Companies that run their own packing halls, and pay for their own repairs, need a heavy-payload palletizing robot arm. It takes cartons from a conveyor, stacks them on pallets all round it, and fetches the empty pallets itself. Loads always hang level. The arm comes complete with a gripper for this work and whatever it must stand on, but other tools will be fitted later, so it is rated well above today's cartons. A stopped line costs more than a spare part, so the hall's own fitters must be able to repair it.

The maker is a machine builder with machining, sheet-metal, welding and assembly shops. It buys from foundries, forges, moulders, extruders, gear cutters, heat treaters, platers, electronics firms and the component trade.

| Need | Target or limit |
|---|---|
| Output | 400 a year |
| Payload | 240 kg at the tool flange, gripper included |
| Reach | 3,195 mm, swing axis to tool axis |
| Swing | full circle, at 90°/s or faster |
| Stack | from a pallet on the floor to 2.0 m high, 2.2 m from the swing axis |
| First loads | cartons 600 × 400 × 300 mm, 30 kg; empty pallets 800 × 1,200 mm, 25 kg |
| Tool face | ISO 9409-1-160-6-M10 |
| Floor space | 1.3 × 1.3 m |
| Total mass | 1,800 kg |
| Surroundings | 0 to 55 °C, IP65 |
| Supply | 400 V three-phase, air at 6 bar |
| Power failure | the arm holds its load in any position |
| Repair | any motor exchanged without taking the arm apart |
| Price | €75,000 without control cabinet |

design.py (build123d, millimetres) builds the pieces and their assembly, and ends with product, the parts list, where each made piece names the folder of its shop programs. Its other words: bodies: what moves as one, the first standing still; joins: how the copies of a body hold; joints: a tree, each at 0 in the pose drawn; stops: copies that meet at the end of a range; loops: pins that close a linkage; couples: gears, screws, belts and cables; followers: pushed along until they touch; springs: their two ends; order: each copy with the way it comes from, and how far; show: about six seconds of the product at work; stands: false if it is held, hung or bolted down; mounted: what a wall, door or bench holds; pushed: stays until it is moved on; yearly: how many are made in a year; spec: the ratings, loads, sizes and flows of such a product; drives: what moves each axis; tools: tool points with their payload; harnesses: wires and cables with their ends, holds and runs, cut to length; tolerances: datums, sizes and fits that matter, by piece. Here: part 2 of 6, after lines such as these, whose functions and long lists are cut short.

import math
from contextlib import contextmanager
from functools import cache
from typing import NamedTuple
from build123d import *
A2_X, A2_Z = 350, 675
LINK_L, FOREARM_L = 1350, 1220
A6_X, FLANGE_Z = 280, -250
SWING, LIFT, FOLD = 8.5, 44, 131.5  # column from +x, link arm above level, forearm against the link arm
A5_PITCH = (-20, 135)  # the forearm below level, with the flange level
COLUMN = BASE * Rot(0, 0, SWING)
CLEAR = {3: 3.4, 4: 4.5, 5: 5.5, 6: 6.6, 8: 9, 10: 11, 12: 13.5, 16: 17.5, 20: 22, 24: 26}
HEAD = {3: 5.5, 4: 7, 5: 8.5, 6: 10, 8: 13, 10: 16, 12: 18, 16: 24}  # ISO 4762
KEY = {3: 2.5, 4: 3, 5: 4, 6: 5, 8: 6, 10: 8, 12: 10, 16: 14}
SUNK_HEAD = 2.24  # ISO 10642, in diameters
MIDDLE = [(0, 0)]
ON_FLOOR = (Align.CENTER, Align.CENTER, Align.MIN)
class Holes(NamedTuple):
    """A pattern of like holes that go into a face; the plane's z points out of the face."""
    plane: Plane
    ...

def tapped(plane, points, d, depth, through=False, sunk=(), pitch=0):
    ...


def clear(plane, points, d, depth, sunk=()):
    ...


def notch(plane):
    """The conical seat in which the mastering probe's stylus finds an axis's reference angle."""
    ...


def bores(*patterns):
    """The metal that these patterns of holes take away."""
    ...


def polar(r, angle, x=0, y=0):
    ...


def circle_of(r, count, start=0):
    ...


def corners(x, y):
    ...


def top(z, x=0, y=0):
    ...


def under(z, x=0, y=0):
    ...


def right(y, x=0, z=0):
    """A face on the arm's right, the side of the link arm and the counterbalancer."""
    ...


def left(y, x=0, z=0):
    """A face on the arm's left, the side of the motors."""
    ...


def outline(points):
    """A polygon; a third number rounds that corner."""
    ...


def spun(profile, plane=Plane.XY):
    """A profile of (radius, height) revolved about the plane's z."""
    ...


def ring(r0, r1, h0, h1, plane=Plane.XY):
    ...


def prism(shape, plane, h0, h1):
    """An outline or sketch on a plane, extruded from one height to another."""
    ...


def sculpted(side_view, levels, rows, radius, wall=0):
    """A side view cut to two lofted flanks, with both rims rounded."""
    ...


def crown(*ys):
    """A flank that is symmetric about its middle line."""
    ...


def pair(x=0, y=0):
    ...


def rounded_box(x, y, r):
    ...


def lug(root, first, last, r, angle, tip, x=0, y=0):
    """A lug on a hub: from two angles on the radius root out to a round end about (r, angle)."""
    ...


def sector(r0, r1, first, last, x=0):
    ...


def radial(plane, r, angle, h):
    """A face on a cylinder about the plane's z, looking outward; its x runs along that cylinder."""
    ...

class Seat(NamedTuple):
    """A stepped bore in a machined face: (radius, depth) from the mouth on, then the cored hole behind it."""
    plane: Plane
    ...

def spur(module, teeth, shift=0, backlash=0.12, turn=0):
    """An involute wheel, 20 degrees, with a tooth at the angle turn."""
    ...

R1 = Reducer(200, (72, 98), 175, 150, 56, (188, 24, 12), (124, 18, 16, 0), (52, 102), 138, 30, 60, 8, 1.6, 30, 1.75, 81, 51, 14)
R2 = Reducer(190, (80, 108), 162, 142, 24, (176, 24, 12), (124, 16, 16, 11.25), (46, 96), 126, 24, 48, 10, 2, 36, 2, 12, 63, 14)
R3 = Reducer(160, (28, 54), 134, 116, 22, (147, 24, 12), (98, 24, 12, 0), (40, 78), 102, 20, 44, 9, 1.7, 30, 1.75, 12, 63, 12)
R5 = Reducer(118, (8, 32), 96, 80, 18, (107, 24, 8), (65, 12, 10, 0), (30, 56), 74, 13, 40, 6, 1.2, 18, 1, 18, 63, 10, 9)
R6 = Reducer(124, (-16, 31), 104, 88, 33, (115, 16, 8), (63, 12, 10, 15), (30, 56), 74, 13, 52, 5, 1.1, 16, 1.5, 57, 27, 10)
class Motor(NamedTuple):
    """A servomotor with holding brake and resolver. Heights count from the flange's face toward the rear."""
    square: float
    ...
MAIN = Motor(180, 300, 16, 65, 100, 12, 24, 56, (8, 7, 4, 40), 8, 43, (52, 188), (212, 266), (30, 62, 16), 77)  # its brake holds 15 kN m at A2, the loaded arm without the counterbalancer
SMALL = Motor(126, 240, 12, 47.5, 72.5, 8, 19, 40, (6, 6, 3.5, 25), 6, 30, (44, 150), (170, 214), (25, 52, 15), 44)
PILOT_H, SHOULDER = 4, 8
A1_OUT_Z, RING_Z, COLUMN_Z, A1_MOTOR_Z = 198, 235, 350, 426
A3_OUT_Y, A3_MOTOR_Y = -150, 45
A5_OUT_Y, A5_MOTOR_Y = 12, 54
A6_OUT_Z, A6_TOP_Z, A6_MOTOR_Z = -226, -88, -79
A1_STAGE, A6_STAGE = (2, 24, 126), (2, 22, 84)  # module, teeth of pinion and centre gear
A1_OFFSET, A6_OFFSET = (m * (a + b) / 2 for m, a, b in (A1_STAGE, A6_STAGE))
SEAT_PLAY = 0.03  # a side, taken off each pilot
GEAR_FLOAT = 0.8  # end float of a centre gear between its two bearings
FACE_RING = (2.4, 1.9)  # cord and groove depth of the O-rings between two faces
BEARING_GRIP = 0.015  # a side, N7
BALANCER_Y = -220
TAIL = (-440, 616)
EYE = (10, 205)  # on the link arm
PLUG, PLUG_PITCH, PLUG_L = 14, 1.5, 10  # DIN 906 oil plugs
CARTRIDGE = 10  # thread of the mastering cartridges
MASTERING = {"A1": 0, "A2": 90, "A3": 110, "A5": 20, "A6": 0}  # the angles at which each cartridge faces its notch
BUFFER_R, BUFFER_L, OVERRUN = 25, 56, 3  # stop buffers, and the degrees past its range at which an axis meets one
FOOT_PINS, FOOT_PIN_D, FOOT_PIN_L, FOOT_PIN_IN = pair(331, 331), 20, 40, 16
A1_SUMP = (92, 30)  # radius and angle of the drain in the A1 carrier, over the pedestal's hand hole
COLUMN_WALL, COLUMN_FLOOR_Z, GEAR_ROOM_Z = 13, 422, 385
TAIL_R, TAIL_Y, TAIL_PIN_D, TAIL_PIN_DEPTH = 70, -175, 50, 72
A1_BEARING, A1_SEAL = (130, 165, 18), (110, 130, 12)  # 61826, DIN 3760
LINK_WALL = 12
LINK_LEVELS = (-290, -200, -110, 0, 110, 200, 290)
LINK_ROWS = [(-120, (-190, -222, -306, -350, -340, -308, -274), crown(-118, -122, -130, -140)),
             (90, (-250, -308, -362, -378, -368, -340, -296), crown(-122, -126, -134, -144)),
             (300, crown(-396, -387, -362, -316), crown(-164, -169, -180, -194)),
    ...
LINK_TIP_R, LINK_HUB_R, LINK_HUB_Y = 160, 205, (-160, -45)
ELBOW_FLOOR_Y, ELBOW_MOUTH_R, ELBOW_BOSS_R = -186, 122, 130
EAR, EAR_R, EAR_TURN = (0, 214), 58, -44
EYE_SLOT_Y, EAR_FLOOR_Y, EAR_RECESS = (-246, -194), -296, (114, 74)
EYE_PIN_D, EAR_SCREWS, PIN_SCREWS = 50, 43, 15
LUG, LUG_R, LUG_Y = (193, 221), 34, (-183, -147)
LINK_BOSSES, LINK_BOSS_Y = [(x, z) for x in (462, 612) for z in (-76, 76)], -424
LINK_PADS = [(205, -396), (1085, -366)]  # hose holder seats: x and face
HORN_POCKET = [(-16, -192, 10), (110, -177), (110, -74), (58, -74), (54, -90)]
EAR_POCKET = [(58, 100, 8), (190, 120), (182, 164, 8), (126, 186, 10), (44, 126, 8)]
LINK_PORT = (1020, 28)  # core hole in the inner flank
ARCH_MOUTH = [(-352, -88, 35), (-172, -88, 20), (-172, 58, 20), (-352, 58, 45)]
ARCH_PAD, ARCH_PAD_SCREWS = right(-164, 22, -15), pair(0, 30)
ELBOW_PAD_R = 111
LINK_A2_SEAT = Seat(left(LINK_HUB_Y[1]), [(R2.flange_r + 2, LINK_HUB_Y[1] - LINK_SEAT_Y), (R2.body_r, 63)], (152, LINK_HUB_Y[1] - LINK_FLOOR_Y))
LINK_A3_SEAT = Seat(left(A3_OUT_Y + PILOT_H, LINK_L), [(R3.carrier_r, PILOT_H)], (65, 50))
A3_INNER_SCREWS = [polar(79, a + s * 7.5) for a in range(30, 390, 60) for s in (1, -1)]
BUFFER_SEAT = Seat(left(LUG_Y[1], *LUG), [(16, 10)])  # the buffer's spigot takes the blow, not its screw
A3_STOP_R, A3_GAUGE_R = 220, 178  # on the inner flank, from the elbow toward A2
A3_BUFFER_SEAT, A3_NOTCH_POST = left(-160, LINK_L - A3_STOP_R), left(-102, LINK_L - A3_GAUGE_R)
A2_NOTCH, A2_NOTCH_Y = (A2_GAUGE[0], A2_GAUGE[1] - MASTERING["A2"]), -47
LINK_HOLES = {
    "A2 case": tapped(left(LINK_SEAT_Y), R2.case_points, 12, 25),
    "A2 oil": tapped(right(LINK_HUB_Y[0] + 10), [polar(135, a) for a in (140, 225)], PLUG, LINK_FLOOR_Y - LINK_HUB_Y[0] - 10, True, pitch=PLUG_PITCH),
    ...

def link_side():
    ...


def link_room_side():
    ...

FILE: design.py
@cache
def link_outer(stock=0):
    """The link arm's outside as cast; stock lies on the faces that are machined."""
    with BuildPart() as part:
        add(sculpted(prism(link_side(), Plane.XZ, 0, 500), LINK_LEVELS, LINK_ROWS, 20))
        y0, y1 = LINK_HUB_Y
        add(spun([(0, y0 + 10), (150, y0 + 10, 30), (184, y0, 20), (LINK_HUB_R, y0, 8), (LINK_HUB_R, y1 + stock), (0, y1 + stock)], left(0)))
        with BuildSketch(right(LUG_Y[1])):
            add(outline([(105, 165), (260, 130), polar(LUG_R, 20, *LUG), polar(LUG_R, 135, *LUG)]))
            with Locations(LUG):
                Circle(LUG_R)
        extrude(amount=LUG_Y[1] - LUG_Y[0])
        add([ring(0, ELBOW_BOSS_R, -180, A3_OUT_Y + PILOT_H + stock, left(0, LINK_L)),
             prism(rounded_box(13, 44, 10), ARCH_PAD, -16, 0),
             prism(lug(197, A2_NOTCH[1] - 7, A2_NOTCH[1] + 7, *A2_NOTCH, 13), right(A2_NOTCH_Y), 0, 18),
             spun([(0, -18), (34, -18), (28, 0), (0, 0)], A3_BUFFER_SEAT), spun([(0, -72), (15, -72), (10, 0, 3), (0, 0)], A3_NOTCH_POST),
             *[spun([(0, -32), (26, -32), (16, -20, 10), (15, 0), (15, stock), (0, stock)], right(LINK_BOSS_Y, x, z)) for x, z in LINK_BOSSES],
             *[prism(rounded_box(22, 68, 12), right(y, x), -18, stock) for x, y in LINK_PADS]])
        add([LINK_A2_SEAT.cored(), LINK_A3_SEAT.cored(), eye_slot(), spun([(0, -12), (18, -12), (21, 1), (0, 1)], right(LUG_Y[0], *LUG))], mode=Mode.SUBTRACT)
        with BuildSketch(right(EAR_FLOOR_Y - stock, *EYE)):
            SlotOverall(EAR_RECESS[0] - 2 * stock, EAR_RECESS[1] - 2 * stock, rotation=EAR_TURN)
        extrude(amount=12, mode=Mode.SUBTRACT)
        for height, shift, grow in ((10, 0, 1), (110, 10, 22)):
            with BuildSketch(right(EAR_FLOOR_Y - height, *polar(shift, EAR_TURN, *EYE))):
                SlotOverall(EAR_RECESS[0] + grow + 2 * shift, EAR_RECESS[1] + grow, rotation=EAR_TURN)
        loft(mode=Mode.SUBTRACT)
    return part.part


@cache
def link_room(stock=0, past=0):
    """The hollow of the link arm with its three mouths; past carries them on as core prints."""
    with BuildPart() as part:
        add(sculpted(prism(link_room_side(), Plane.XZ, 0, 500), LINK_LEVELS, LINK_ROWS, 12, LINK_WALL))
        add([prism(HORN_POCKET, Plane.XZ, 166, 258), prism(EAR_POCKET, Plane.XZ, 166, 336)])
        add([ring(0, LINK_HUB_R - 4, -154, 0, left(0)),
             ring(0, ELBOW_BOSS_R + 8, ELBOW_FLOOR_Y + 3, 0, left(0, LINK_L)), ring(0, ELBOW_PAD_R, ELBOW_FLOOR_Y - stock, -170, left(0, LINK_L)),
             spun([(0, -36), (24, -36), (32, 0), (0, 0)], A3_BUFFER_SEAT),
             *[prism(rounded_box(18, 64, 12), right(y, x), -32, 0) for x, y in LINK_PADS]], mode=Mode.SUBTRACT)
        add([spun([(0, stock), (ELBOW_PAD_R, stock), (ELBOW_PAD_R, -3), (ELBOW_MOUTH_R, -3, 4), (ELBOW_MOUTH_R, 150 + past), (0, 150 + past)], right(ELBOW_FLOOR_Y, LINK_L)),
             prism(ARCH_MOUTH, Plane.YZ, 25 - past, 110),
             ring(0, LINK_PORT[1], -200, -165 + past, left(0, LINK_PORT[0]))])
    return part.part


def eye_slot():
    return prism([(-90, 128), (52, 143, 70), (135, 215), (135, 330), (-90, 330)], right(0), -EYE_SLOT_Y[1], -EYE_SLOT_Y[0])


def make_link_arm():
    with BuildPart() as part:
        add(link_outer())
        add(link_room(), mode=Mode.SUBTRACT)
        add([s.cut() for s in (LINK_A2_SEAT, LINK_A3_SEAT, BUFFER_SEAT)], mode=Mode.SUBTRACT)
        add(bores(*LINK_HOLES.values()), mode=Mode.SUBTRACT)
    return part.part


# ---------------------------------------------------------------- forearm
FOREARM_WALL = 12
FOREARM_LEVELS = (-175, -85, 0, 85, 175)
FOREARM_ROWS = [(-180, crown(-60, -56, -48), crown(80, 72, 50)),
                (20, crown(-76, -72, -60), crown(88, 80, 56)),
                (230, crown(-102, -95, -74), crown(74, 66, 42)),
                (450, crown(-142, -132, -104), crown(36, 28, 4)),
                (700, crown(-174, -163, -132), crown(-6, -14, -36)),
                (930, crown(-186, -175, -144), crown(-26, -31, -46)),
                (1090, crown(-170, -162, -138), crown(-28, -31, -40)),
                (1220, crown(-136, -131, -116), crown(-28, -30, -36)),
                (1360, crown(-92, -90, -84), crown(-28, -30, -36))]
FOREARM_EDGE = [(220, 136), (450, 116), (700, 98), (930, 91), (1100, 103)]
ELBOW_R, WRIST_R = 150, 112
A3_FACE_Y, A5_FACE_Y = A3_OUT_Y + R3.flange[1], A5_OUT_Y - R5.flange[1]
FOREARM_A3_SEAT = Seat(right(A3_FACE_Y), [(R3.body_r, 50)], (126, 104))
FOREARM_A5_SEAT = Seat(left(A5_FACE_Y, FOREARM_L), [(R5.body_r, 44)], (88, 60))
A3_MOTOR_SEAT = Seat(left(A3_MOTOR_Y), [(MAIN.pilot_r, A3_MOTOR_Y - A3_FACE_Y - FOREARM_A3_SEAT.core[1])])
A3_WELL_R = 124
WRIST_PORT, CROSS_PORT = (1166, 24, 54), (228, 44, 40)  # x, z, radius
WRIST_PLUGS, WRIST_PLUG_Y = [(0, -66), (62, 40)], -100
FOREARM_PADS = [right(-163, 555, 14), right(-187, 1012, 14)]
ELBOW_PAD, ELBOW_PAD_SCREWS = right(-136, 372, 62), pair(20)
TWIN_SCREWS = pair(0, 44)
SPARE_PAD, SPARE_PAD_SCREWS = right(-150, 482, -34), pair(12)
A3_PEGS = (159, 349)  # the two pegs that the link arm's buffer meets
A3_GAUGE = (A3_GAUGE_R, 180 + MASTERING["A3"])
A5_STOP, A5_BUFFER_R, A5_LUG = (141, 40), 20, (148, 17)  # radius and angle of the swing frame's buffer; radius and degrees of its two lugs
A5_CLEAR = OVERRUN + math.degrees(math.asin(A5_BUFFER_R / A5_STOP[0]))
A5_LUGS = (A5_STOP[1] + A5_PITCH[0] - A5_CLEAR - A5_LUG[1], A5_STOP[1] + A5_PITCH[1] + A5_CLEAR)
A5_GAUGE_TURN, A5_GAUGE_Y = 208, 18
FOREARM_HOLES = {
    "A3 case": tapped(right(A3_FACE_Y), R3.case_points, 12, 27),
    "A3 motor": tapped(left(A3_MOTOR_Y), MAIN.points, 12, 23),
    "A3 oil": tapped(left(A3_MOTOR_Y), pair(0, 106), PLUG, A3_MOTOR_SEAT.steps[0][1], True, pitch=PLUG_PITCH),
    "A5 case": tapped(left(A5_FACE_Y, FOREARM_L), R5.case_points, 8, 23),
    "A5 oil": tapped(right(WRIST_PLUG_Y, FOREARM_L), WRIST_PLUGS, PLUG, 20, True, pitch=PLUG_PITCH),
    "elbow bracket": tapped(ELBOW_PAD, ELBOW_PAD_SCREWS, 8, 17),
    **{f"twin holder {k + 1}": tapped(pad, TWIN_SCREWS, 8, 17) for k, pad in enumerate(FOREARM_PADS)},
    "A3 drain": tapped(under(-165, 0, -37), MIDDLE, PLUG, 41, True, pitch=PLUG_PITCH),
    "A5 drain": tapped(radial(right(0, FOREARM_L), 124, -48, 72), MIDDLE, PLUG, 38, True, pitch=PLUG_PITCH),
    "wrist eye": tapped(radial(right(0, FOREARM_L), R5.flange_r, -45, 40), MIDDLE, 6, 8),
    "spare pad": tapped(SPARE_PAD, SPARE_PAD_SCREWS, 8, 12.5),
    "cartridge A3": tapped(left(-78, *polar(*A3_GAUGE)), MIDDLE, CARTRIDGE, 16, True),
    "cartridge A5": tapped(radial(right(0, FOREARM_L), 136, A5_GAUGE_TURN, -A5_GAUGE_Y), MIDDLE, CARTRIDGE, 15, True),
}


def forearm_side(wall=0):
    edge = [(x, z - wall) for x, z in FOREARM_EDGE]
    with BuildSketch() as sketch:
        with BuildLine():
            elbow, wrist = CenterArc((0, 0), ELBOW_R - wall, 88, 184), CenterArc((FOREARM_L, 0), WRIST_R - wall, -94, 188)
            Spline(wrist @ 1, *edge[::-1], elbow @ 0, tangents=(wrist % 1, elbow % 0))
            Spline(elbow @ 1, *[(x, -z) for x, z in edge], wrist @ 0, tangents=(elbow % 1, wrist % 0))
        make_face()
    return sketch.sketch


@cache
def forearm_outer(stock=0):
    with BuildPart() as part:
        add(sculpted(prism(forearm_side(), Plane.XZ, -150, 250), FOREARM_LEVELS, FOREARM_ROWS, 20))
        add([spun([(0, A3_FACE_Y - stock), (R3.flange_r + 1, A3_FACE_Y - stock), (R3.flange_r + 1, -22, 8), (ELBOW_R - 6, -8), (0, -8)], left(0)),
             spun([(0, A5_FACE_Y + stock), (R5.flange_r, A5_FACE_Y + stock), (R5.flange_r, -56, 12), (WRIST_R - 6, -76), (0, -76)], left(0, FOREARM_L)),
             prism(rounded_box(36, 18, 10), ELBOW_PAD, -22, 0),
             *[prism(rounded_box(19, 58, 8), pad, -22, 0) for pad in FOREARM_PADS],
             prism(rounded_box(24, 12, 8), SPARE_PAD, -16, 0),
             spun([(0, -24), (18, -24), (12, 0, 6), (0, 0)], under(-158, 100, 44)),
             *[spun([(0, -24), (18, -24), (13, 0, 2), (0, 0)], FOREARM_HOLES[k].plane) for k in ("A3 drain", "A5 drain")]])
        add([prism(lug(150, A3_PEGS[0] - 28, A3_PEGS[0] + 11, A3_STOP_R, A3_PEGS[0], BUFFER_R + 3), right(0), 56, 94),
             prism(lug(150, A3_GAUGE[1] - 8, A3_GAUGE[1] + 8, *A3_GAUGE, 13), right(0), 78, 94)])
        add([spun([(0, 76), (BUFFER_R + 1, 76), (BUFFER_R - 0.5, 146, 4), (0, 146)], right(0, *polar(A3_STOP_R, a))) for a in A3_PEGS])
        with BuildPart():
            add([prism(sector(100, A5_LUG[0], a, a + A5_LUG[1], FOREARM_L), right(0), -6, 54) for a in A5_LUGS])
            add(prism([(-13, -13, 10), (70, -13), (70, 13), (-13, 13, 10)], FOREARM_HOLES["cartridge A5"].plane, -30, 0))
            add(ring(0, R5.flange_r + 4, A5_FACE_Y - 1, 40, left(0, FOREARM_L)), mode=Mode.SUBTRACT)
        add([FOREARM_A3_SEAT.cored(), FOREARM_A5_SEAT.cored(),
             spun([(0, stock), (A3_WELL_R - 6, stock), (A3_WELL_R - 6, -2), (A3_WELL_R, -2), (A3_WELL_R + 2, 60), (0, 60)], left(A3_MOTOR_Y)),
             *[spun([(0, 0), (17, 0), (25, 50), (0, 50)], right(WRIST_PLUG_Y, FOREARM_L + x, z)) for x, z in WRIST_PLUGS]], mode=Mode.SUBTRACT)
        add(A3_MOTOR_SEAT.cored(), mode=Mode.SUBTRACT)
    return part.part


@cache
def forearm_room(past=1):
    with BuildPart() as part:
        add(sculpted(prism(forearm_side(FOREARM_WALL), Plane.XZ, -150, 250), FOREARM_LEVELS, FOREARM_ROWS, 9, FOREARM_WALL))
        add([ring(0, ELBOW_R - 4, -150, 150, left(0)), ring(0, R3.flange_r - 1, -150, -52, left(0)),
             ring(0, WRIST_R - 2, -94, 0, left(0, FOREARM_L)),
             prism(rounded_box(34, 16, 10), ELBOW_PAD, -34, 0), prism(rounded_box(22, 10, 8), SPARE_PAD, -24, 0),
             prism(lug(140, A3_PEGS[1] - 16, A3_PEGS[1] + 16, A3_STOP_R, A3_PEGS[1], BUFFER_R + 6), right(0), 72, 110),
             *[prism(rounded_box(16, 56, 8), pad, -34, 0) for pad in FOREARM_PADS]], mode=Mode.SUBTRACT)
        add(prism([(1140, -140), (1400, -140), (1400, 140), (1290, 140)], Plane.XZ, 0, 200), mode=Mode.SUBTRACT)
        add([ring(0, WRIST_PORT[2], 98, 185 + past, right(0, *WRIST_PORT[:2])),
             ring(0, CROSS_PORT[2], -85 - past, 125 + past, right(0, *CROSS_PORT[:2]))])
    return part.part


def make_forearm():
    with BuildPart() as part:
        add(forearm_outer())
        add(forearm_room(), mode=Mode.SUBTRACT)
        add([s.cut() for s in (FOREARM_A3_SEAT, FOREARM_A5_SEAT, A3_MOTOR_SEAT)], mode=Mode.SUBTRACT)
        add(bores(*FOREARM_HOLES.values()), mode=Mode.SUBTRACT)
    return part.part


# ---------------------------------------------------------------- wrist
SWING_DISC_R, SWING_HUB_R = 115, 125
A6_FACE_Z, A6_ROOF_Z = A6_OUT_Z + R6.flange[1], -115
A6_BEARING, A6_SEAL = (80, 100, 10), (65, 85, 8)  # 61816, DIN 3760
UNION_PILOT_R, UNION_SCREWS, UNION_PAD = 35, pair(50), (58, 42)  # the rotary union is centred in a bore that is cut with the A6 seats
UNION_SEAT = Seat(top(A6_MOTOR_Z, A6_X), [(UNION_PILOT_R, 6)])
SWING_A6_SEAT = Seat(under(A6_FACE_Z, A6_X), [(R6.body_r, 45)], (96, A6_ROOF_Z - A6_FACE_Z))
SWING_TUBE_SEAT = Seat(under(A6_ROOF_Z, A6_X), [(A6_BEARING[1] / 2 - BEARING_GRIP, A6_BEARING[2]), (A6_SEAL[1] / 2, A6_BEARING[2] + A6_SEAL[2] + 1), (UNION_PILOT_R, A6_MOTOR_Z - A6_ROOF_Z)])
A6_MOTOR_SEAT = Seat(top(A6_MOTOR_Z, A6_X, A6_OFFSET), [(SMALL.pilot_r, PILOT_H + 1)], (28, 68))
SWING_A5_SEAT = Seat(right(A5_OUT_Y - PILOT_H), [(R5.carrier_r, PILOT_H), (25, A5_MOTOR_Y - A5_OUT_Y)])
A5_MOTOR_SEAT = Seat(left(A5_MOTOR_Y), [(SMALL.pilot_r, PILOT_H + 1)], (22, 30))
WRIST_PAD, WRIST_PAD_SCREWS = top(A6_TOP_Z, A6_X + 20, -72), pair(40)
STAY_PAD, STAY_SCREWS = right(-128, 255, -148), pair(17)
A6_GAUGE_TURN, A6_GAUGE_Z = 30, FLANGE_Z + 5
SWING_HOLES = {
    "A6 case": tapped(under(A6_FACE_Z, A6_X), R6.case_points, 8, 23),
    "A6 motor": tapped(top(A6_MOTOR_Z, A6_X, A6_OFFSET), SMALL.points, 8, 16),
    "A6 oil": tapped(top(A6_TOP_Z, A6_X), pair(82), PLUG, A6_TOP_Z - A6_ROOF_Z, True, pitch=PLUG_PITCH),
    "union": tapped(UNION_SEAT.plane, UNION_SCREWS, 6, 13),
    "A5 carrier": clear(left(A5_MOTOR_Y - 14), R5.carrier_points, 10, A5_MOTOR_Y - 14 - A5_OUT_Y, (19, 14)),
    "A5 motor": tapped(left(A5_MOTOR_Y), SMALL.points, 8, 16),
    "wrist bracket": tapped(WRIST_PAD, WRIST_PAD_SCREWS, 8, 16),
    "stay": tapped(STAY_PAD, STAY_SCREWS, 6, 13),
    "A5 buffer": tapped(right(A5_OUT_Y, *polar(*A5_STOP)), MIDDLE, 16, 28, True),
    "A5 notch": notch(radial(right(0), SWING_DISC_R, A5_GAUGE_TURN - MASTERING["A5"], -A5_GAUGE_Y)),
    "cartridge A6": tapped(radial(top(0, A6_X), 144, A6_GAUGE_TURN, A6_GAUGE_Z), MIDDLE, CARTRIDGE, 15, True),
}


@cache
def swing_outer(stock=0):
    near = A5_OUT_Y - PILOT_H
    with BuildPart() as part:
        with BuildSketch(right(A5_MOTOR_Y - 4)):
            with BuildLine():
                disc = CenterArc((0, 0), SWING_DISC_R, 40, 195)
                FilletPolyline(disc @ 1, (60, -188), (A6_X, -188), radius=120)
                Polyline((A6_X, -188), (A6_X, -96), (236, -96), disc @ 0)
            make_face()
        extrude(amount=A5_MOTOR_Y - near - 8)
        fillet(part.faces().sort_by(Axis.Y)[-1].edges().filter_by(lambda e: e.center().X < 230), 10)
        add(spun([(0, near - stock), (SWING_DISC_R - 3, near - stock), (SWING_DISC_R - 3, 30), (96, 30), (96, A5_MOTOR_Y + stock), (0, A5_MOTOR_Y + stock)], left(0)))
        add(prism([(60, 16), (215, -98), (A6_X, 16)], Plane.XY, -184, -132))
        add([ring(0, SWING_HUB_R, A6_FACE_Z - stock, A6_TOP_Z, top(0, A6_X)), prism(rounded_box(28, 14, 8), STAY_PAD, -22, 0),
             prism(lug(100, A5_STOP[1] - 22, A5_STOP[1] + 20, *A5_STOP, A5_BUFFER_R + 3), right(A5_OUT_Y), -28, 0),
             prism(rounded_box(SMALL.square / 2 + 2, SMALL.square / 2 + 2, 16), top(0, A6_X, A6_OFFSET), -162, A6_MOTOR_Z + stock)])
        x, y = UNION_PAD
        add(prism([(-x, -y, 40), (x, -y, 40), (x, y + 24, 4), (-x, y + 24, 4)], top(0, A6_X), A6_TOP_Z - 2, A6_MOTOR_Z + stock))
        add(prism([(118, -160), (144, -185, 12), (144, A6_GAUGE_Z - 13, 3), (129, A6_GAUGE_Z - 13, 3), (129, A6_FACE_Z + 1), (118, A6_FACE_Z + 1)],
                  Plane((A6_X, 0, 0), polar(1, A6_GAUGE_TURN), polar(1, A6_GAUGE_TURN - 90)), -13, 13))
        for seat in (SWING_A6_SEAT, SWING_TUBE_SEAT, A6_MOTOR_SEAT, SWING_A5_SEAT, A5_MOTOR_SEAT):
            add(seat.cored(), mode=Mode.SUBTRACT)
    return part.part


def make_swing_frame():
    with BuildPart() as part:
        add(swing_outer())
        add([s.cut() for s in (SWING_A6_SEAT, SWING_TUBE_SEAT, UNION_SEAT, A6_MOTOR_SEAT, SWING_A5_SEAT, A5_MOTOR_SEAT)], mode=Mode.SUBTRACT)
        add(bores(*SWING_HOLES.values()), mode=Mode.SUBTRACT)
    return part.part


# ---------------------------------------------------------------- cycloidal reducers, inside
SKIRT, RUN = 6, 0.05  # the case begins above the output face; running play a side
LOBE_PLAY = 0.15
A3_BRACKET_SCREWS = pair(0, 22)
OUTPUT_SEAL_W, A6_SUMP_TURN = 9, 67.5
CARRIER_RING = {R2: MAIN, R5: SMALL}  # where oil passes the output face to the motor, that face takes the motor's O-ring too


def face_groove(m):
    return ring(m.pilot_r + 3, m.pilot_r + 6.4, 0, FACE_RING[1])


def race(r):
    """Inner and outer radius of a reducer's main bearings."""
    return r.carrier_r - r.bearing_w * 0.4, r.carrier_r + r.bearing_w * 0.45


def shift_of(r):
    return 0.4 if r.sun < 17 else 0


def carrier_holes(r):
    size = r.carrier_screws[2]
    return [tapped(under(0), r.carrier_points, size, 1.75 * size, True)] + [tapped(under(0), A3_INNER_SCREWS, size, 1.75 * size, True), tapped(under(0), A3_BRACKET_SCREWS, 8, 16, True)] * (r == R3)


def case_holes(r):
    size = r.case_screws[2]
    return clear(under(r.flange[0] + r.sunk), r.case_points, size, r.flange[1] - r.flange[0] - r.sunk, (HEAD[size] + 2, r.sunk) if r.sunk else ())


def sump_holes(r):
    """The drain plug's thread and its oil ways: an upright unit empties from between its output seal and the lower main bearing."""
    level = (SKIRT + OUTPUT_SEAL_W + r.discs[0] - r.bearing_w) / 2
    if r == R1:
        mouth = under(0, *polar(*A1_SUMP))
        return [tapped(mouth, MIDDLE, PLUG, PLUG_L + 3, True, pitch=PLUG_PITCH), Holes(mouth, MIDDLE, 10, r.discs[0], through=True),
                Holes(radial(Plane.XY, r.carrier_r, A1_SUMP[1], level), MIDDLE, 6, r.carrier_r - A1_SUMP[0], through=True)]
    mouth = radial(Plane.XY, r.flange_r, A6_SUMP_TURN, level)
    return [tapped(mouth, MIDDLE, PLUG, PLUG_L + 3, True, pitch=PLUG_PITCH), Holes(mouth, MIDDLE, 6, r.flange_r - race(r)[1] - 1, through=True)]


def o_ring_z(r):
    return r.flange[0] - 12 if r == R1 else r.flange[1] + 9


def make_reducer_case(r):
    (a, b), (f0, f1), outer, pin_r, z = r.discs, r.flange, race(r)[1], r.carrier_r - 2, o_ring_z(r)
    body = r.body_r - SEAT_PLAY
    foot = [(outer, SKIRT), (body, SKIRT), (body, f0)] if f0 > SKIRT else [(outer, SKIRT), (r.body_r - 2, SKIRT), (r.body_r - 2, f0)]
    with BuildPart() as part:
        add(spun([*foot, (r.flange_r, f0), (r.flange_r, f1), (body, f1), (body, r.length - 1), (body - 1, r.length), (outer, r.length), (outer, b), (pin_r + 0.5, b), (pin_r + 0.5, a), (outer, a)]))
        with BuildSketch(top(a)):
            with PolarLocations(pin_r, r.pins):
                Circle(r.pin_d / 2)
        extrude(amount=b - a)
        if f0 < 0:
            with BuildSketch(top(f0)):
                with PolarLocations(r.flange_r, r.case_screws[1]):
                    RectangleRounded(22, 18, 5)
            extrude(amount=20, mode=Mode.SUBTRACT)
        if r == R6:
            add([ring(outer - 1, outer + 3, SKIRT + OUTPUT_SEAL_W, a - r.bearing_w + 1), *bores(*sump_holes(r))], mode=Mode.SUBTRACT)
        add([ring(r.body_r - 2.4, r.body_r, z - 2, z + 2), *bores(case_holes(r))], mode=Mode.SUBTRACT)
    return part.part


def make_reducer_carrier(r, centre_bearing=None):
    (a, b), inner, w = r.discs, race(r)[0] - 0.02, r.bearing_w
    pilot, bore = r.carrier_r - SEAT_PLAY, 0 if r == R3 else r.bore_r
    with BuildPart() as part:
        add(spun([(bore, 0), (pilot - 0.5, 0), (pilot, 0.5), (pilot, a - w - 0.02), (inner, a - w - 0.02), (inner, a), (bore, a)]))
        with BuildSketch(top(a)):
            with PolarLocations(r.crank_r, 3, 60):
                Circle(r.journal_d / 2 + 5)
        extrude(amount=b - a)
        add(spun([(r.bore_r, b), (inner, b), (inner, b + w + 0.02), (pilot, b + w + 0.02), (pilot, r.length), (r.bore_r, r.length)]))
        with BuildSketch(top(a - 10)):
            with PolarLocations(r.crank_r, 3):
                Circle(r.journal_d / 2)
        extrude(amount=r.length, mode=Mode.SUBTRACT)
        if centre_bearing:
            journal, outside, width = centre_bearing
            add([ring(0, outside / 2, r.length - width, r.length), ring(0, (journal + 2 * outside) / 6, r.length - width - 1, r.length)], mode=Mode.SUBTRACT)
        if r in CARRIER_RING:
            add(face_groove(CARRIER_RING[r]), mode=Mode.SUBTRACT)
        if r == R1:
            add(bores(*sump_holes(r)), mode=Mode.SUBTRACT)
        add(bores(*carrier_holes(r)), mode=Mode.SUBTRACT)
    return part.part


def make_cycloid_disc(r):
    n, pin_r, steps = r.pins, r.carrier_r - 2, 14

    def flank(t):
        x, y = pin_r * math.cos(t) - r.throw * math.cos(n * t), pin_r * math.sin(t) - r.throw * math.sin(n * t)
        u, v = pin_r * math.cos(t) - r.throw * n * math.cos(n * t), pin_r * math.sin(t) - r.throw * n * math.sin(n * t)
        k = (r.pin_d / 2 + LOBE_PLAY) / math.hypot(u, v)
        return -(y - k * v), x - k * u

    lobes = [Edge.make_spline([flank(2 * math.pi * (k + i / steps) / (n - 1)) for i in range(steps + 1)]) for k in range(n - 1)]
    with BuildPart() as part:
        with BuildSketch():
            add(Face(Wire(lobes)))
            Circle(r.bore_r + r.throw + 1, mode=Mode.SUBTRACT)
            with PolarLocations(r.crank_r, 3):
                Circle(r.journal_d / 2 + 5, mode=Mode.SUBTRACT)
            with PolarLocations(r.crank_r, 3, 60):
                Circle(r.journal_d / 2 + 5.5 + r.throw, mode=Mode.SUBTRACT)
        extrude(amount=(r.discs[1] - r.discs[0]) / 4 - 0.4, both=True)
    return part.part


def make_crankshaft(r):
    """Two eccentrics with their needle cages, and the planet gear."""
    a, b = r.discs
    with BuildPart() as part:
        add(ring(0, r.journal_d / 2 - RUN / 2, a - 9.9, r.gears[1]))
        for way, z0, z1 in ((1, a + 0.1, (a + b) / 2 - 0.1), (-1, (a + b) / 2 + 0.1, b - 0.1)):
            add(ring(0, r.journal_d / 2 + 5 - RUN, z0, z1, top(0, 0, way * r.throw)))
        add(prism(spur(r.module, r.planet, -shift_of(r), turn=180 + 180 / r.planet), Plane.XY, *r.gears))
    return part.part


def make_bearing(bore, outside, width):
    """A rolling bearing in one piece, with the gap between its rings."""
    r0, r1 = bore / 2, outside / 2
    a, b = r0 + 0.3 * (r1 - r0), r0 + 0.7 * (r1 - r0)
    return spun([(r0, 0), (a, 0), (a, 1), (b, 1), (b, 0), (r1, 0), (r1, width), (b, width), (b, width - 1), (a, width - 1), (a, width), (r0, width)])


def make_main_bearing(r):
    return make_bearing(2 * race(r)[0], 2 * race(r)[1], r.bearing_w)


def make_lip_seal(bore, outside, width, grip=0.15):
    r0, r1 = bore / 2, outside / 2 + grip
    return spun([(r0 + 1, 0), (r1, 0), (r1, width), (r1 - 1.5, width), (r1 - 1.5, 2), (r0 + 2.6, 2), (r0 + 2, width - 1), (r0 - 0.8, width - 2)])


def make_output_seal(r):
    return make_lip_seal(2 * r.carrier_r, 2 * race(r)[1], OUTPUT_SEAL_W, 0)


def make_o_ring(bore, cord):
    with BuildPart() as part:
        Torus((bore + cord) / 2, cord / 2)
    return part.part


def make_case_o_ring(r):
    return make_o_ring(2 * r.body_r - 5.4, 3)


def make_motor_o_ring(m):
    return make_o_ring(2 * m.pilot_r + 7, FACE_RING[0])


def keyway(m, z0, z1):
    w, h, sunk, _ = m.key
    return prism([(0, -w / 2), (m.shaft_d / 2 + h - sunk + 0.3, -w / 2), (m.shaft_d / 2 + h - sunk + 0.3, w / 2), (0, w / 2)], Plane.XY, z0, z1)


def set_screw_hole(m):
    return tapped(radial(Plane.XY, m.shaft_d / 2 + 8, 90, -(m.shaft_l + SHOULDER) / 2), MIDDLE, 6, 9, True)


def make_input_gear(r, m, reach):
    """The reducer's sun on its long hub; reach runs from the motor's flange to the middle of the planets."""
    hub, half = m.shaft_d / 2 + 8, r.gear_w / 2 + 1
    neck = r.module * (r.sun / 2 - 1.5 + shift_of(r))
    with BuildPart() as part:
        add(spun([(m.shaft_d / 2, -SHOULDER), (hub, -SHOULDER), (hub, -m.shaft_l - 4), (neck, -m.shaft_l - 12), (neck, -reach), (0, -reach), (0, -m.shaft_l - 1), (m.shaft_d / 2, -m.shaft_l - 1)]))
        add(prism(spur(r.module, r.sun, shift_of(r)), Plane.XY, -reach - half, -reach + half))
        add([keyway(m, -m.shaft_l, 0), *bores(set_screw_hole(m))], mode=Mode.SUBTRACT)
    return part.part


def make_centre_gear(r, stage, bearing, roof):
    """The double wheel of a hollow reducer; roof is where its upper bearing begins."""
    journal, (z0, z1) = bearing[0] / 2 - 0.01, r.gears
    with BuildPart() as part:
        add(spun([(0, r.length - bearing[2] + 1), (journal, r.length - bearing[2] + 1), (journal, r.length), (journal + 0.8, r.length), (journal + 0.8, z1 + 4), (journal + 3, z1 + 4),
                  (journal + 3, roof - GEAR_FLOAT), (journal, roof - GEAR_FLOAT), (journal, roof + bearing[2] - 1), (0, roof + bearing[2] - 1)]))
        add(prism(spur(r.module, r.sun), Plane.XY, z0, z1 + 4))
        add(prism(spur(stage[0], stage[2]), Plane.XY, z1 + 4, roof - 5))
        add(ring(0, r.bore_r + 2, 0, 2 * roof), mode=Mode.SUBTRACT)
    return part.part


# ---------------------------------------------------------------- servomotors
SOCKET_H, SOCKET_MOUTH = 24, 28


def motor_section(m, half, notch):
    a = m.screw_r / math.sqrt(2) - HEAD[m.screw] / 2 - 2
    quarter = [(half, a - 5), (half - 5, a), (a, a, HEAD[m.screw] / 2), (a, half - 5), (a - 5, half)] if notch else [(half, a - 14), (a - 14, half)]
    return [(*polar(math.hypot(p[0], p[1]), math.degrees(math.atan2(p[1], p[0])) + turn), *p[2:]) for turn in (0, 90, 180, 270) for p in quarter]


def rear_bearing_z(m):
    return m.steps[0] - 4


def make_motor_housing(m):
    half, (_, outside, w), (brake, cover) = m.square / 2, m.bearing, m.steps
    bore, rear, pilot = half - 13, rear_bearing_z(m), m.pilot_r - SEAT_PLAY
    with BuildPart() as part:
        with BuildSketch():
            Rectangle(m.square, m.square)
            Circle(m.screw_r + m.screw, mode=Mode.INTERSECT)
        extrude(amount=m.plate)
        add([spun([(0, -PILOT_H), (pilot - 0.5, -PILOT_H), (pilot, 0.5 - PILOT_H), (pilot, 0), (0, 0)]),
             prism(motor_section(m, half - 1.5, True), Plane.XY, m.plate, brake - 14),
             prism(motor_section(m, half, True), Plane.XY, brake - 14, cover),
             prism(motor_section(m, half - 8, False), Plane.XY, cover, m.length),
             prism(corners(half / 2, 6), top(0, 0, 6 - half), cover, m.length - 3)])
        add(spun([(0, -PILOT_H), (m.bearing[0] / 2 + 1, -PILOT_H), (m.bearing[0] / 2 + 1, 4), (outside / 2, 4), (outside / 2, 6 + w), (bore, 6 + w), (bore, rear), (outside / 2, rear),
                  (outside / 2, rear + w), (outside / 2 - 3, rear + w), (outside / 2 - 3, rear + w + 2), (m.brake_r, rear + w + 2), (m.brake_r, cover), (27, cover), (27, m.length - 5), (0, m.length - 5)]), mode=Mode.SUBTRACT)
        add([face_groove(m), *bores(clear(top(m.plate), m.points, m.screw, m.plate))], mode=Mode.SUBTRACT)
    return part.part


def make_motor_stator(m):
    (z0, z1), outer, bore = m.stack, m.square / 2 - 13, m.rotor_r + 0.8
    with BuildPart() as part:
        with BuildSketch(top(z0)):
            Circle(outer)
            Circle(bore, mode=Mode.SUBTRACT)
            with PolarLocations(bore, 12):
                Rectangle(6, 3, mode=Mode.SUBTRACT)
        extrude(amount=z1 - z0)
        add([spun([(bore + 4, z), (outer - 4, z), (outer - 4, z + way * 14, 5), (bore + 4, z + way * 14, 5)]) for z, way in ((z0, -1), (z1, 1))])
    return part.part


def key_plane(m):
    return radial(Plane.XY, m.shaft_d / 2 - m.key[2], 0, -(m.shaft_l + SHOULDER) / 2)


def shaft_end_hole(m):
    return tapped(under(-m.shaft_l), MIDDLE, m.end_screw, 2.4 * m.end_screw, True)


def make_motor_rotor(m):
    (z0, z1), journal, rear, w = m.stack, m.bearing[0] / 2 - 0.01, rear_bearing_z(m), m.bearing[2]
    end = m.shaft_d / 2 - 0.005
    with BuildPart() as part:
        add(spun([(0, -m.shaft_l), (end - 0.8, -m.shaft_l), (end, 0.8 - m.shaft_l), (end, -SHOULDER), (journal, -SHOULDER), (journal, 4 + w), (journal + 3, 4 + w), (journal + 3, z0), (m.rotor_r, z0), (m.rotor_r, z1),
                  (journal + 3, z1), (journal + 3, rear - RUN), (journal, rear - RUN), (journal, m.steps[1] - 4), (8, m.steps[1] - 4), (8, m.length - 8), (0, m.length - 8)]))
        with BuildSketch(key_plane(m)):
            SlotOverall(m.key[3], m.key[0])
        extrude(amount=m.key[1], mode=Mode.SUBTRACT)
        add(bores(shaft_end_hole(m)), mode=Mode.SUBTRACT)
    return part.part


def make_key(m):
    with BuildPart() as part:
        with BuildSketch():
            SlotOverall(m.key[3], m.key[0] - 0.01)
        extrude(amount=m.key[1])
    return part.part


def make_motor_brake(m):
    z0, z1, outer, bore = rear_bearing_z(m) + m.bearing[2] + 2, m.steps[1], m.brake_r, m.bearing[0] / 2 + 0.3
    return spun([(bore, z0), (outer, z0), (outer, z1 - 12), (outer - 4, z1 - 12), (outer - 4, z1 - 5), (outer, z1 - 5), (outer, z1), (bore, z1)])


def make_resolver():
    return spun([(8.3, 2), (21, 2), (21, 0), (27, 0), (27, 18), (21, 18), (21, 16), (8.3, 16)])


def make_motor_socket():
    """An angled M23 receptacle that can be turned on its foot."""
    with BuildPart() as part:
        with BuildSketch():
            RectangleRounded(26, 26, 3)
        extrude(amount=4)
        Cylinder(11, SOCKET_H, align=ON_FLOOR)
        add(spun([(0, -14), (13, -14, 5), (13, 14), (11.5, 14), (11.5, SOCKET_MOUTH), (9.5, SOCKET_MOUTH), (9.5, 15), (7, 15), (7, SOCKET_MOUTH), (0, SOCKET_MOUTH)],
                 Plane((0, 0, SOCKET_H), (0, 1, 0), (1, 0, 0))))
    return part.part


# ---------------------------------------------------------------- pinions, tubes and flange
class Pinion(NamedTuple):
    motor: Motor
    stage: tuple
    length: float
    face: float

    @property
    def bore_l(self):
        return self.motor.shaft_l - SHOULDER + 0.5

    @property
    def profile(self):
        bore, hub, tip = self.motor.shaft_d / 2, self.motor.shaft_d / 2 + 7.5, self.stage[0] * (self.stage[1] / 2 + 1)
        return [(bore + 0.5, 0), (hub - 0.5, 0), (hub, 0.5), (hub, self.length - self.face), (tip, self.length - self.face), (tip, self.length),
                (bore + 4, self.length), (bore + 4, self.bore_l), (bore, self.bore_l), (bore, 0.5)]


A1_PINION, A6_PINION = Pinion(MAIN, A1_STAGE, 63, 26), Pinion(SMALL, A6_STAGE, 50, 18)
PINION_BACKLASH = 0.12


def make_pinion(p):
    with BuildPart() as part:
        add(spun(p.profile))
        with BuildSketch(top(p.length - p.face)):
            Circle(40)
            add(spur(*p.stage[:2], backlash=PINION_BACKLASH), mode=Mode.SUBTRACT)
        extrude(amount=p.face, mode=Mode.SUBTRACT)
        add(keyway(p.motor, 0, p.length), mode=Mode.SUBTRACT)
    return part.part


def tube_profile(r, seal, bore, collar, length, cone, mouth):
    """A protective tube, pressed into a hollow reducer's carrier up to its collar. Its cone, to DIN 3760, meets the seal's lip only after the centre gear has entered its bearing."""
    seat, rest = r.bore_r + (0.035 if r == R1 else 0.025), seal[0] / 2
    return [(bore + 1.5, -4), (collar, -4), (collar, 0), (seat, 0), (seat, 25), (rest, 26), (rest, length - cone[1]), (cone[0] / 2, length),
            (bore + mouth, length), (bore, length - mouth), (bore, -2.5)]


A1_TUBE = tube_profile(R1, A1_SEAL, 50, 59, COLUMN_FLOOR_Z + 2 - A1_OUT_Z, (104.6, 8), 1)
A6_TUBE = tube_profile(R6, A6_SEAL, 29.5, 36.5, A6_TOP_Z - 4 - A6_OUT_Z, (61, 5), 0.3)
# ISO 9409-1-160-6-M10
FLANGE_R, FLANGE_T, FLANGE_PILOT_R, FLANGE_PCD_R, FLANGE_PIN = 100, A6_OUT_Z - FLANGE_Z, 50, 80, 10
FLANGE = [(FLANGE_PILOT_R + 1, 0), (FLANGE_R - 1, 0), (FLANGE_R, 1), (FLANGE_R, FLANGE_T + 2.5), (FLANGE_R - 0.5, FLANGE_T + 3), (R6.carrier_r + 0.5, FLANGE_T + 3), (R6.carrier_r, FLANGE_T + 2.5),
          (R6.carrier_r, FLANGE_T), (37.5, FLANGE_T), (37.5, FLANGE_T - 5), (30, FLANGE_T - 5), (30, 9), (31, 8), (FLANGE_PILOT_R, 8), (FLANGE_PILOT_R, 1)]
TOOL_SCREWS = circle_of(FLANGE_PCD_R, 6, 30)
FLANGE_HOLES = {"A6 carrier": clear(under(11), R6.carrier_points, 10, FLANGE_T - 11, (18, 11)),
                "tool": tapped(under(0), TOOL_SCREWS, 10, FLANGE_T, True),
                "pin": Holes(under(0), [(FLANGE_PCD_R, 0)], FLANGE_PIN, 12, "reamed"),
                "notch": notch(radial(Plane.XY, FLANGE_R, A6_GAUGE_TURN + MASTERING["A6"], A6_GAUGE_Z - FLANGE_Z))}


def make_a1_cable_tube():
    return spun(A1_TUBE)


def make_a6_cable_tube():
    return spun(A6_TUBE)


def make_tool_flange():
    with BuildPart() as part:
        add(spun(FLANGE))
        add(bores(*FLANGE_HOLES.values()), mode=Mode.SUBTRACT)
    return part.part


RELIEF = 3.15

def stud_end(d, pitch, z0, z1):
    """A male thread from its tip z0 to the shoulder z1, with chamfer and relief."""
    way, r, root = math.copysign(1, z1 - z0), d / 2, d / 2 - 0.75 * pitch
    return [(root, z0), (r, z0 + way * 0.75 * pitch), (r, z1 - way * RELIEF), (root, z1 - way * RELIEF), (root, z1)]


CAP_THREAD = (20, 1)  # for the mastering probe and the cap
STYLUS = 4  # the reamed bore guides the probe's stylus to the notch on the next link
CARTRIDGE_PROFILE = [(0, -12), *stud_end(CARTRIDGE, 1.5, -12, 0), (10.5, 0), (10.5, 8), (10, 8), (10, 27), (9, 28), (3, 28), (3, 12), (0, 11)]
CARTRIDGE_HOLES = {"stylus": Holes(under(-12), MIDDLE, STYLUS, 24, "reamed", True)}
CARTRIDGE_FLATS = (17, -1, 9)  # across, from, to


def flatted(piece, across, z0, z1):
    """A turned piece with two spanner flats."""
    with BuildPart() as part:
        add(piece)
        with BuildSketch(top(z0)):
            with Locations(*pair(0, across / 2 + 10)):
                Rectangle(100, 20)
        extrude(amount=z1 - z0, mode=Mode.SUBTRACT)
    return part.part


def make_mastering_cartridge():
    return flatted(drilled(CARTRIDGE_PROFILE, CARTRIDGE_HOLES), *CARTRIDGE_FLATS)


def make_cartridge_cap():
    return spun([(10, 0), (12, 0), (12, 18, 4), (0, 18), (0, 16), (10, 16)])


# ---------------------------------------------------------------- standard parts
@cache
def make_cap_screw(d, length):
    with BuildPart() as part:
        add(spun([(0, -length), (d / 2 - 0.6, -length), (d / 2, 0.6 - length), (d / 2, 0), (HEAD[d] / 2, 0), (HEAD[d] / 2, 0.9 * d), (HEAD[d] / 2 - 0.09 * d, d), (0, d)]))
        with BuildSketch(top(d)):
            RegularPolygon(KEY[d] / 2, 6, major_radius=False)
        extrude(amount=-0.55 * d, mode=Mode.SUBTRACT)
    return part.part


def hexagon(across, z0, z1):
    return prism(circle_of(across / math.sqrt(3), 6), Plane.XY, z0, z1)


def make_countersunk_screw(d, length):
    r = SUNK_HEAD * d / 2
    with BuildPart() as part:
        add(spun([(0, -length), (d / 2 - 0.8, -length), (d / 2, 0.8 - length), (d / 2, d / 2 - r), (r, 0), (0, 0)]))
        add(hexagon(KEY[d] - 1, -0.45 * d, 0), mode=Mode.SUBTRACT)
    return part.part


def make_lock_nut(d):
    across, body, height = {6: (10, 5.2, 7), 8: (13, 6.8, 9.2)}[d]  # ISO 7040
    with BuildPart() as part:
        add([hexagon(across, 0, body), spun([(0, body), (0.47 * across, body), (0.47 * across, height, 1), (0, height)])])
        add(ring(0, d / 2, 0, height), mode=Mode.SUBTRACT)
    return part.part


def make_foot_bolt(length):
    with BuildPart() as part:
        add(hexagon(36, 0, 15))
        add(spun([(0, 0), (18, 0), (21, 2.4), (21, 12.6), (18, 15), (0, 15)]), mode=Mode.INTERSECT)
        add(spun([(0, -length), (11.4, -length), (12, 0.6 - length), (12, 0), (0, 0)]))
    return part.part


def make_washer(bore, outside, t):
    return ring(bore / 2, outside / 2, 0, t)


END_WASHER_T = 3
EARTH_WASHER, LOCK_WASHER = (8.4, 16, 1.6), (8.4, 13, 0.8)


def make_end_washer(m):
    return make_washer(CLEAR[m.end_screw], m.shaft_d + 7, END_WASHER_T)


def make_dowel(d, length):
    return spun([(0, 0), (d / 2 - 0.5, 0), (d / 2, 1), (d / 2, length - 1), (d / 2 - 0.5, length), (0, length)])


def make_diamond_pin(d, length):
    """A locating pin with an r6 shank and an e7 head, which bears along y only."""
    shank, head = d / 2 + 0.018, d / 2 - 0.025
    with BuildPart() as part:
        add(spun([(0, 0), (shank - 0.5, 0), (shank, 1), (shank, FOOT_PIN_IN), (head, FOOT_PIN_IN), (head, length - 1), (head - 0.5, length), (0, length)]))
        with BuildSketch(top(FOOT_PIN_IN)):
            Rectangle(2 * d, 2 * d)
            add(outline([(0.35 * d, 0), (0, 0.63 * d), (-0.35 * d, 0), (0, -0.63 * d)]), mode=Mode.SUBTRACT)
        extrude(amount=length, mode=Mode.SUBTRACT)
    return part.part


def make_set_screw(d, length):
    with BuildPart() as part:
        add(spun([(0, -length), (d / 2 - 0.8, -length), (d / 2, 0.8 - length), (d / 2, 0), (0, 0)]))
        add(hexagon(d / 2, -0.45 * length, 0), mode=Mode.SUBTRACT)
    return part.part


def make_a2_buffer():
    r, depth = BUFFER_SEAT.steps[0]
    return spun([(8, 1 - depth), (r - SEAT_PLAY, 1 - depth), (r - SEAT_PLAY, 0), (BUFFER_R, 0), (BUFFER_R, BUFFER_L, 6), (0, BUFFER_L), (0, 25), (8, 25)])


STUD_BUFFERS = {"A3": (BUFFER_R, BUFFER_L, 24, 30), "A5": (A5_BUFFER_R, 33, 16, 26)}  # radius, length, thread and its length


def make_stud_buffer(r, length, d, stud_l):
    with BuildPart() as part:
        add(spun([(0, -stud_l), (d / 2 - 1, -stud_l), (d / 2, 1 - stud_l), (d / 2, 0), (r, 0), (r, length, 4), (0, length)]))
        add(hexagon(14, length - 10, length), mode=Mode.SUBTRACT)
    return part.part


# ---------------------------------------------------------------- counterbalancer; lengths run from the rear pivot
EYE_AT = polar(math.hypot(*EYE), LIFT + math.degrees(math.atan2(EYE[1], EYE[0])), A2_X, A2_Z)
SPAN = math.dist(EYE_AT, TAIL)
BALANCER = COLUMN * Pos(TAIL[0], BALANCER_Y, TAIL[1]) * Rot(0, -math.degrees(math.atan2(EYE_AT[1] - TAIL[1], EYE_AT[0] - TAIL[0])), 0)
BORE, ROD_D, BARREL_D = 60, 30, 75
EYE_R, EYE_W, EYE_NECK = 58, 46, 78
PIVOT_BEARING = (50, 90, 28)  # BS2-2210-2RS
EYE_OUTLINE_NECK, EYE_SHOULDER_R, EYE_RECESS_R, EYE_RECESS = 32, 41, 51, 2
ROD_THREAD, ROD_PITCH, ROD_THREAD_L = 24, 2, 29
BARREL_AT, BARREL_L, BARREL_PITCH, BOTTOM_THREAD, HEAD_THREAD = 86, 308, 1.5, 64, 72
HEAD_AT, HEAD_L, HEAD_R, PORT_Z = 370, 84, 48, 44
PISTON_L, ROD_L = 30, 370
POST_R, POST_L, POST_THREAD, POST_SEAT, BRANCH_Z, SPLAY = 22, 72, 20, 40.5, 37.5, 21
POST_SHANK, POST_NUT, POST_RING = (22, 9), (24, 12), (18, 2)  # a post seals on its shank, so it is turned into line and then locked by its nut
GAS_THREAD, GAUGE_THREAD, FINE = 18, 12, 1.5
CIRCLIP = (3, 93.5)
POST_STUD, PORT_STUD = 23, 12  # ports to ISO 9974
BONDED_SEALS, BONDED_T = {GAS_THREAD: 26, GAUGE_THREAD: 18, 5: 10}, 1.5  # thread and outside
BARREL_RING_R, PISTON_RING_R = 33.9, 12.4  # outer walls of the two static O-rings
# grooves as diameter, start and width: seals to ISO 7425 and ISO 5597, 1.5 mm guide strip, wiper to ISO 6195
ROD_GROOVES = {"Rod guide band": (33, 58.5, 9.7), "Rod seal": (40.7, 71.5, 4.2), "Rod lip seal": (38, 79.5, 6.3), "Rod wiper": (38, 91, 5)}
WIPER_MOUTH, WIPER_H = 35.5, 8  # ISO 6195 A: the bore through which the lip stands out, and the height over the lip
PISTON_GROOVES = {"Piston guide band": (BORE - 3, 5, 9.7), "Piston seal": (BORE - 11, 20, 4.2)}
METAL_GAP = 0.1  # a side, which the guide bands keep; 0.16 at most with lands h8 and gland H8

EYE_HOLES = {"neck": tapped(Plane((EYE_NECK, 0, 0), (0, 1, 0), (1, 0, 0)), MIDDLE, ROD_THREAD, EYE_NECK - 36, True, pitch=ROD_PITCH),
             "set screw": tapped(under(-EYE_W / 2, EYE_NECK - 20), MIDDLE, 8, 12.5, True)}


def make_pivot_eye():
    _, outside, w = PIVOT_BEARING
    with BuildPart() as part:
        with BuildSketch() as plan:
            Circle(EYE_R)
            with Locations((EYE_NECK / 2, 0)):
                RectangleRounded(EYE_NECK, 2 * EYE_OUTLINE_NECK, 2)
            fillet(plan.vertices().filter_by(lambda v: 40 < v.X < 55), 20)
        extrude(amount=EYE_W / 2, both=True)
        add(spun([(0, -EYE_W / 2), (EYE_SHOULDER_R, -EYE_W / 2), (EYE_SHOULDER_R, -w / 2), (outside / 2, -w / 2), (outside / 2, w / 2), (CIRCLIP[1] / 2, w / 2), (CIRCLIP[1] / 2, w / 2 + CIRCLIP[0] + 0.15),
                  (outside / 2, w / 2 + CIRCLIP[0] + 0.15), (outside / 2, EYE_W / 2 - EYE_RECESS), (EYE_RECESS_R, EYE_W / 2 - EYE_RECESS), (EYE_RECESS_R, EYE_W / 2), (0, EYE_W / 2)]), mode=Mode.SUBTRACT)
        add(bores(*EYE_HOLES.values()), mode=Mode.SUBTRACT)
    return part.part


def make_pivot_inner_ring():
    bore, _, w = PIVOT_BEARING
    return spun([(bore / 2, 0), (30, 0), (30, 3), (38.9, 3), (38.9, w - 3), (30, w - 3), (30, w), (bore / 2, w)])


def make_pivot_outer_ring():
    _, outside, w = PIVOT_BEARING
    return spun([(37, 0), (outside / 2, 0), (outside / 2, w), (37, w), (37, w - 2.95), (38.93, w - 2.95), (38.93, 2.95), (37, 2.95)])


def make_circlip():
    with BuildPart() as part:
        add(ring(40.5, CIRCLIP[1] / 2 - 0.02, 0, CIRCLIP[0]))
        with Locations((45, 0, 0)):
            Box(20, 16, 10, mode=Mode.SUBTRACT)
    return part.part


TAIL_COLLAR = TAIL_Y - BALANCER_Y - PIVOT_BEARING[2] / 2
TAIL_PIN_END = TAIL_COLLAR + PIVOT_BEARING[2] - 0.5
TAIL_PIN = [(0, 4 - TAIL_PIN_DEPTH), (24, 4 - TAIL_PIN_DEPTH), (25.03, 7 - TAIL_PIN_DEPTH), (25.03, 0), (30, 0), (30, TAIL_COLLAR), (24.995, TAIL_COLLAR), (24.995, TAIL_PIN_END - 1), (24, TAIL_PIN_END), (0, TAIL_PIN_END)]
CAP_T, CAP_SCREWS = 15, pair(0, 16)
TAIL_PIN_HOLES = {"cap": tapped(top(TAIL_PIN_END), CAP_SCREWS, 10, 22)}
PIVOT_CAP = [(0, 0), (29.5, 0), (29.5, 8), (49, 8), (49, CAP_T - 1), (48, CAP_T), (0, CAP_T)]
PIVOT_CAP_HOLES = {"cap": clear(top(CAP_T), CAP_SCREWS, 10, CAP_T)}
EYE_PIN_L = 134
EYE_PIN = [(0, -EYE_PIN_L), (23.5, -EYE_PIN_L), (24.99, 3 - EYE_PIN_L), (24.99, -1), (24, 0), (0, 0)]
EYE_PIN_HOLES = {"plate": tapped(top(0), pair(PIN_SCREWS), 8, 16)}


def drilled(profile, holes):
    """A turned piece with its holes."""
    with BuildPart() as part:
        add(spun(profile))
        add(bores(*holes.values()), mode=Mode.SUBTRACT)
    return part.part


def make_tail_pin():
    return drilled(TAIL_PIN, TAIL_PIN_HOLES)


def make_pivot_cap():
    return drilled(PIVOT_CAP, PIVOT_CAP_HOLES)


EYE_SPACER_L = (EYE_SLOT_Y[1] - EYE_SLOT_Y[0] - PIVOT_BEARING[2]) / 2 - 0.5  # faced to suit the cast slot
EYE_SPACER = [(25.05, 0), (30, 0), (30, EYE_SPACER_L), (25.05, EYE_SPACER_L)]


def make_eye_spacer():
    return spun(EYE_SPACER)


def make_eye_pin():
    return drilled(EYE_PIN, EYE_PIN_HOLES)


BOTTOM_FLANGE, BOTTOM_L = BARREL_AT - EYE_NECK, 18
# the barrel is turned on this thread until the accumulators stand upright, and locked by the ring
CYLINDER_BOTTOM = [(0, -ROD_THREAD_L), *stud_end(ROD_THREAD, ROD_PITCH, -ROD_THREAD_L, 0), (BOTTOM_THREAD / 2 - 1, 0), (BOTTOM_THREAD / 2, 1),
                   (BOTTOM_THREAD / 2, BOTTOM_FLANGE + BOTTOM_L - 1), (BOTTOM_THREAD / 2 - 1, BOTTOM_FLANGE + BOTTOM_L), (0, BOTTOM_FLANGE + BOTTOM_L)]
BOTTOM_HOLES = {"pin spanner": Holes(top(BOTTOM_FLANGE + BOTTOM_L), pair(19), 8, 8)}
LOCK_RING_T, LOCK_RING_R = BOTTOM_FLANGE - 1, BARREL_D / 2 - 0.5
LOCK_RING = [(BOTTOM_THREAD / 2, 0), (LOCK_RING_R, 0), (LOCK_RING_R, LOCK_RING_T), (BOTTOM_THREAD / 2, LOCK_RING_T)]
LOCK_RING_HOLES = {"hook spanner": Holes(radial(Plane.XY, LOCK_RING_R, 180, LOCK_RING_T / 2), MIDDLE, 4, 3)}
BARREL_HOLES = {"breather": tapped(radial(Plane.XY, BARREL_D / 2, -35, 23), MIDDLE, 5, 8.5, True),
                "hook spanner": Holes(radial(Plane.XY, BARREL_D / 2, 145, 6), MIDDLE, 5, 3)}
HEAD_GRIP = BARREL_AT + BARREL_L - HEAD_AT
BARREL = [(BOTTOM_THREAD / 2, 0), (BARREL_D / 2, 0), (BARREL_D / 2, BARREL_L - HEAD_GRIP - 2), *stud_end(HEAD_THREAD, BARREL_PITCH, BARREL_L, BARREL_L - HEAD_GRIP - 2)[::-1],
          (BORE / 2 + 1, BARREL_L), (BORE / 2, BARREL_L - 3), (BORE / 2, 28), (BOTTOM_THREAD / 2 - 0.8, 26), (BOTTOM_THREAD / 2 - 0.8, 20), (BOTTOM_THREAD / 2, 20)]
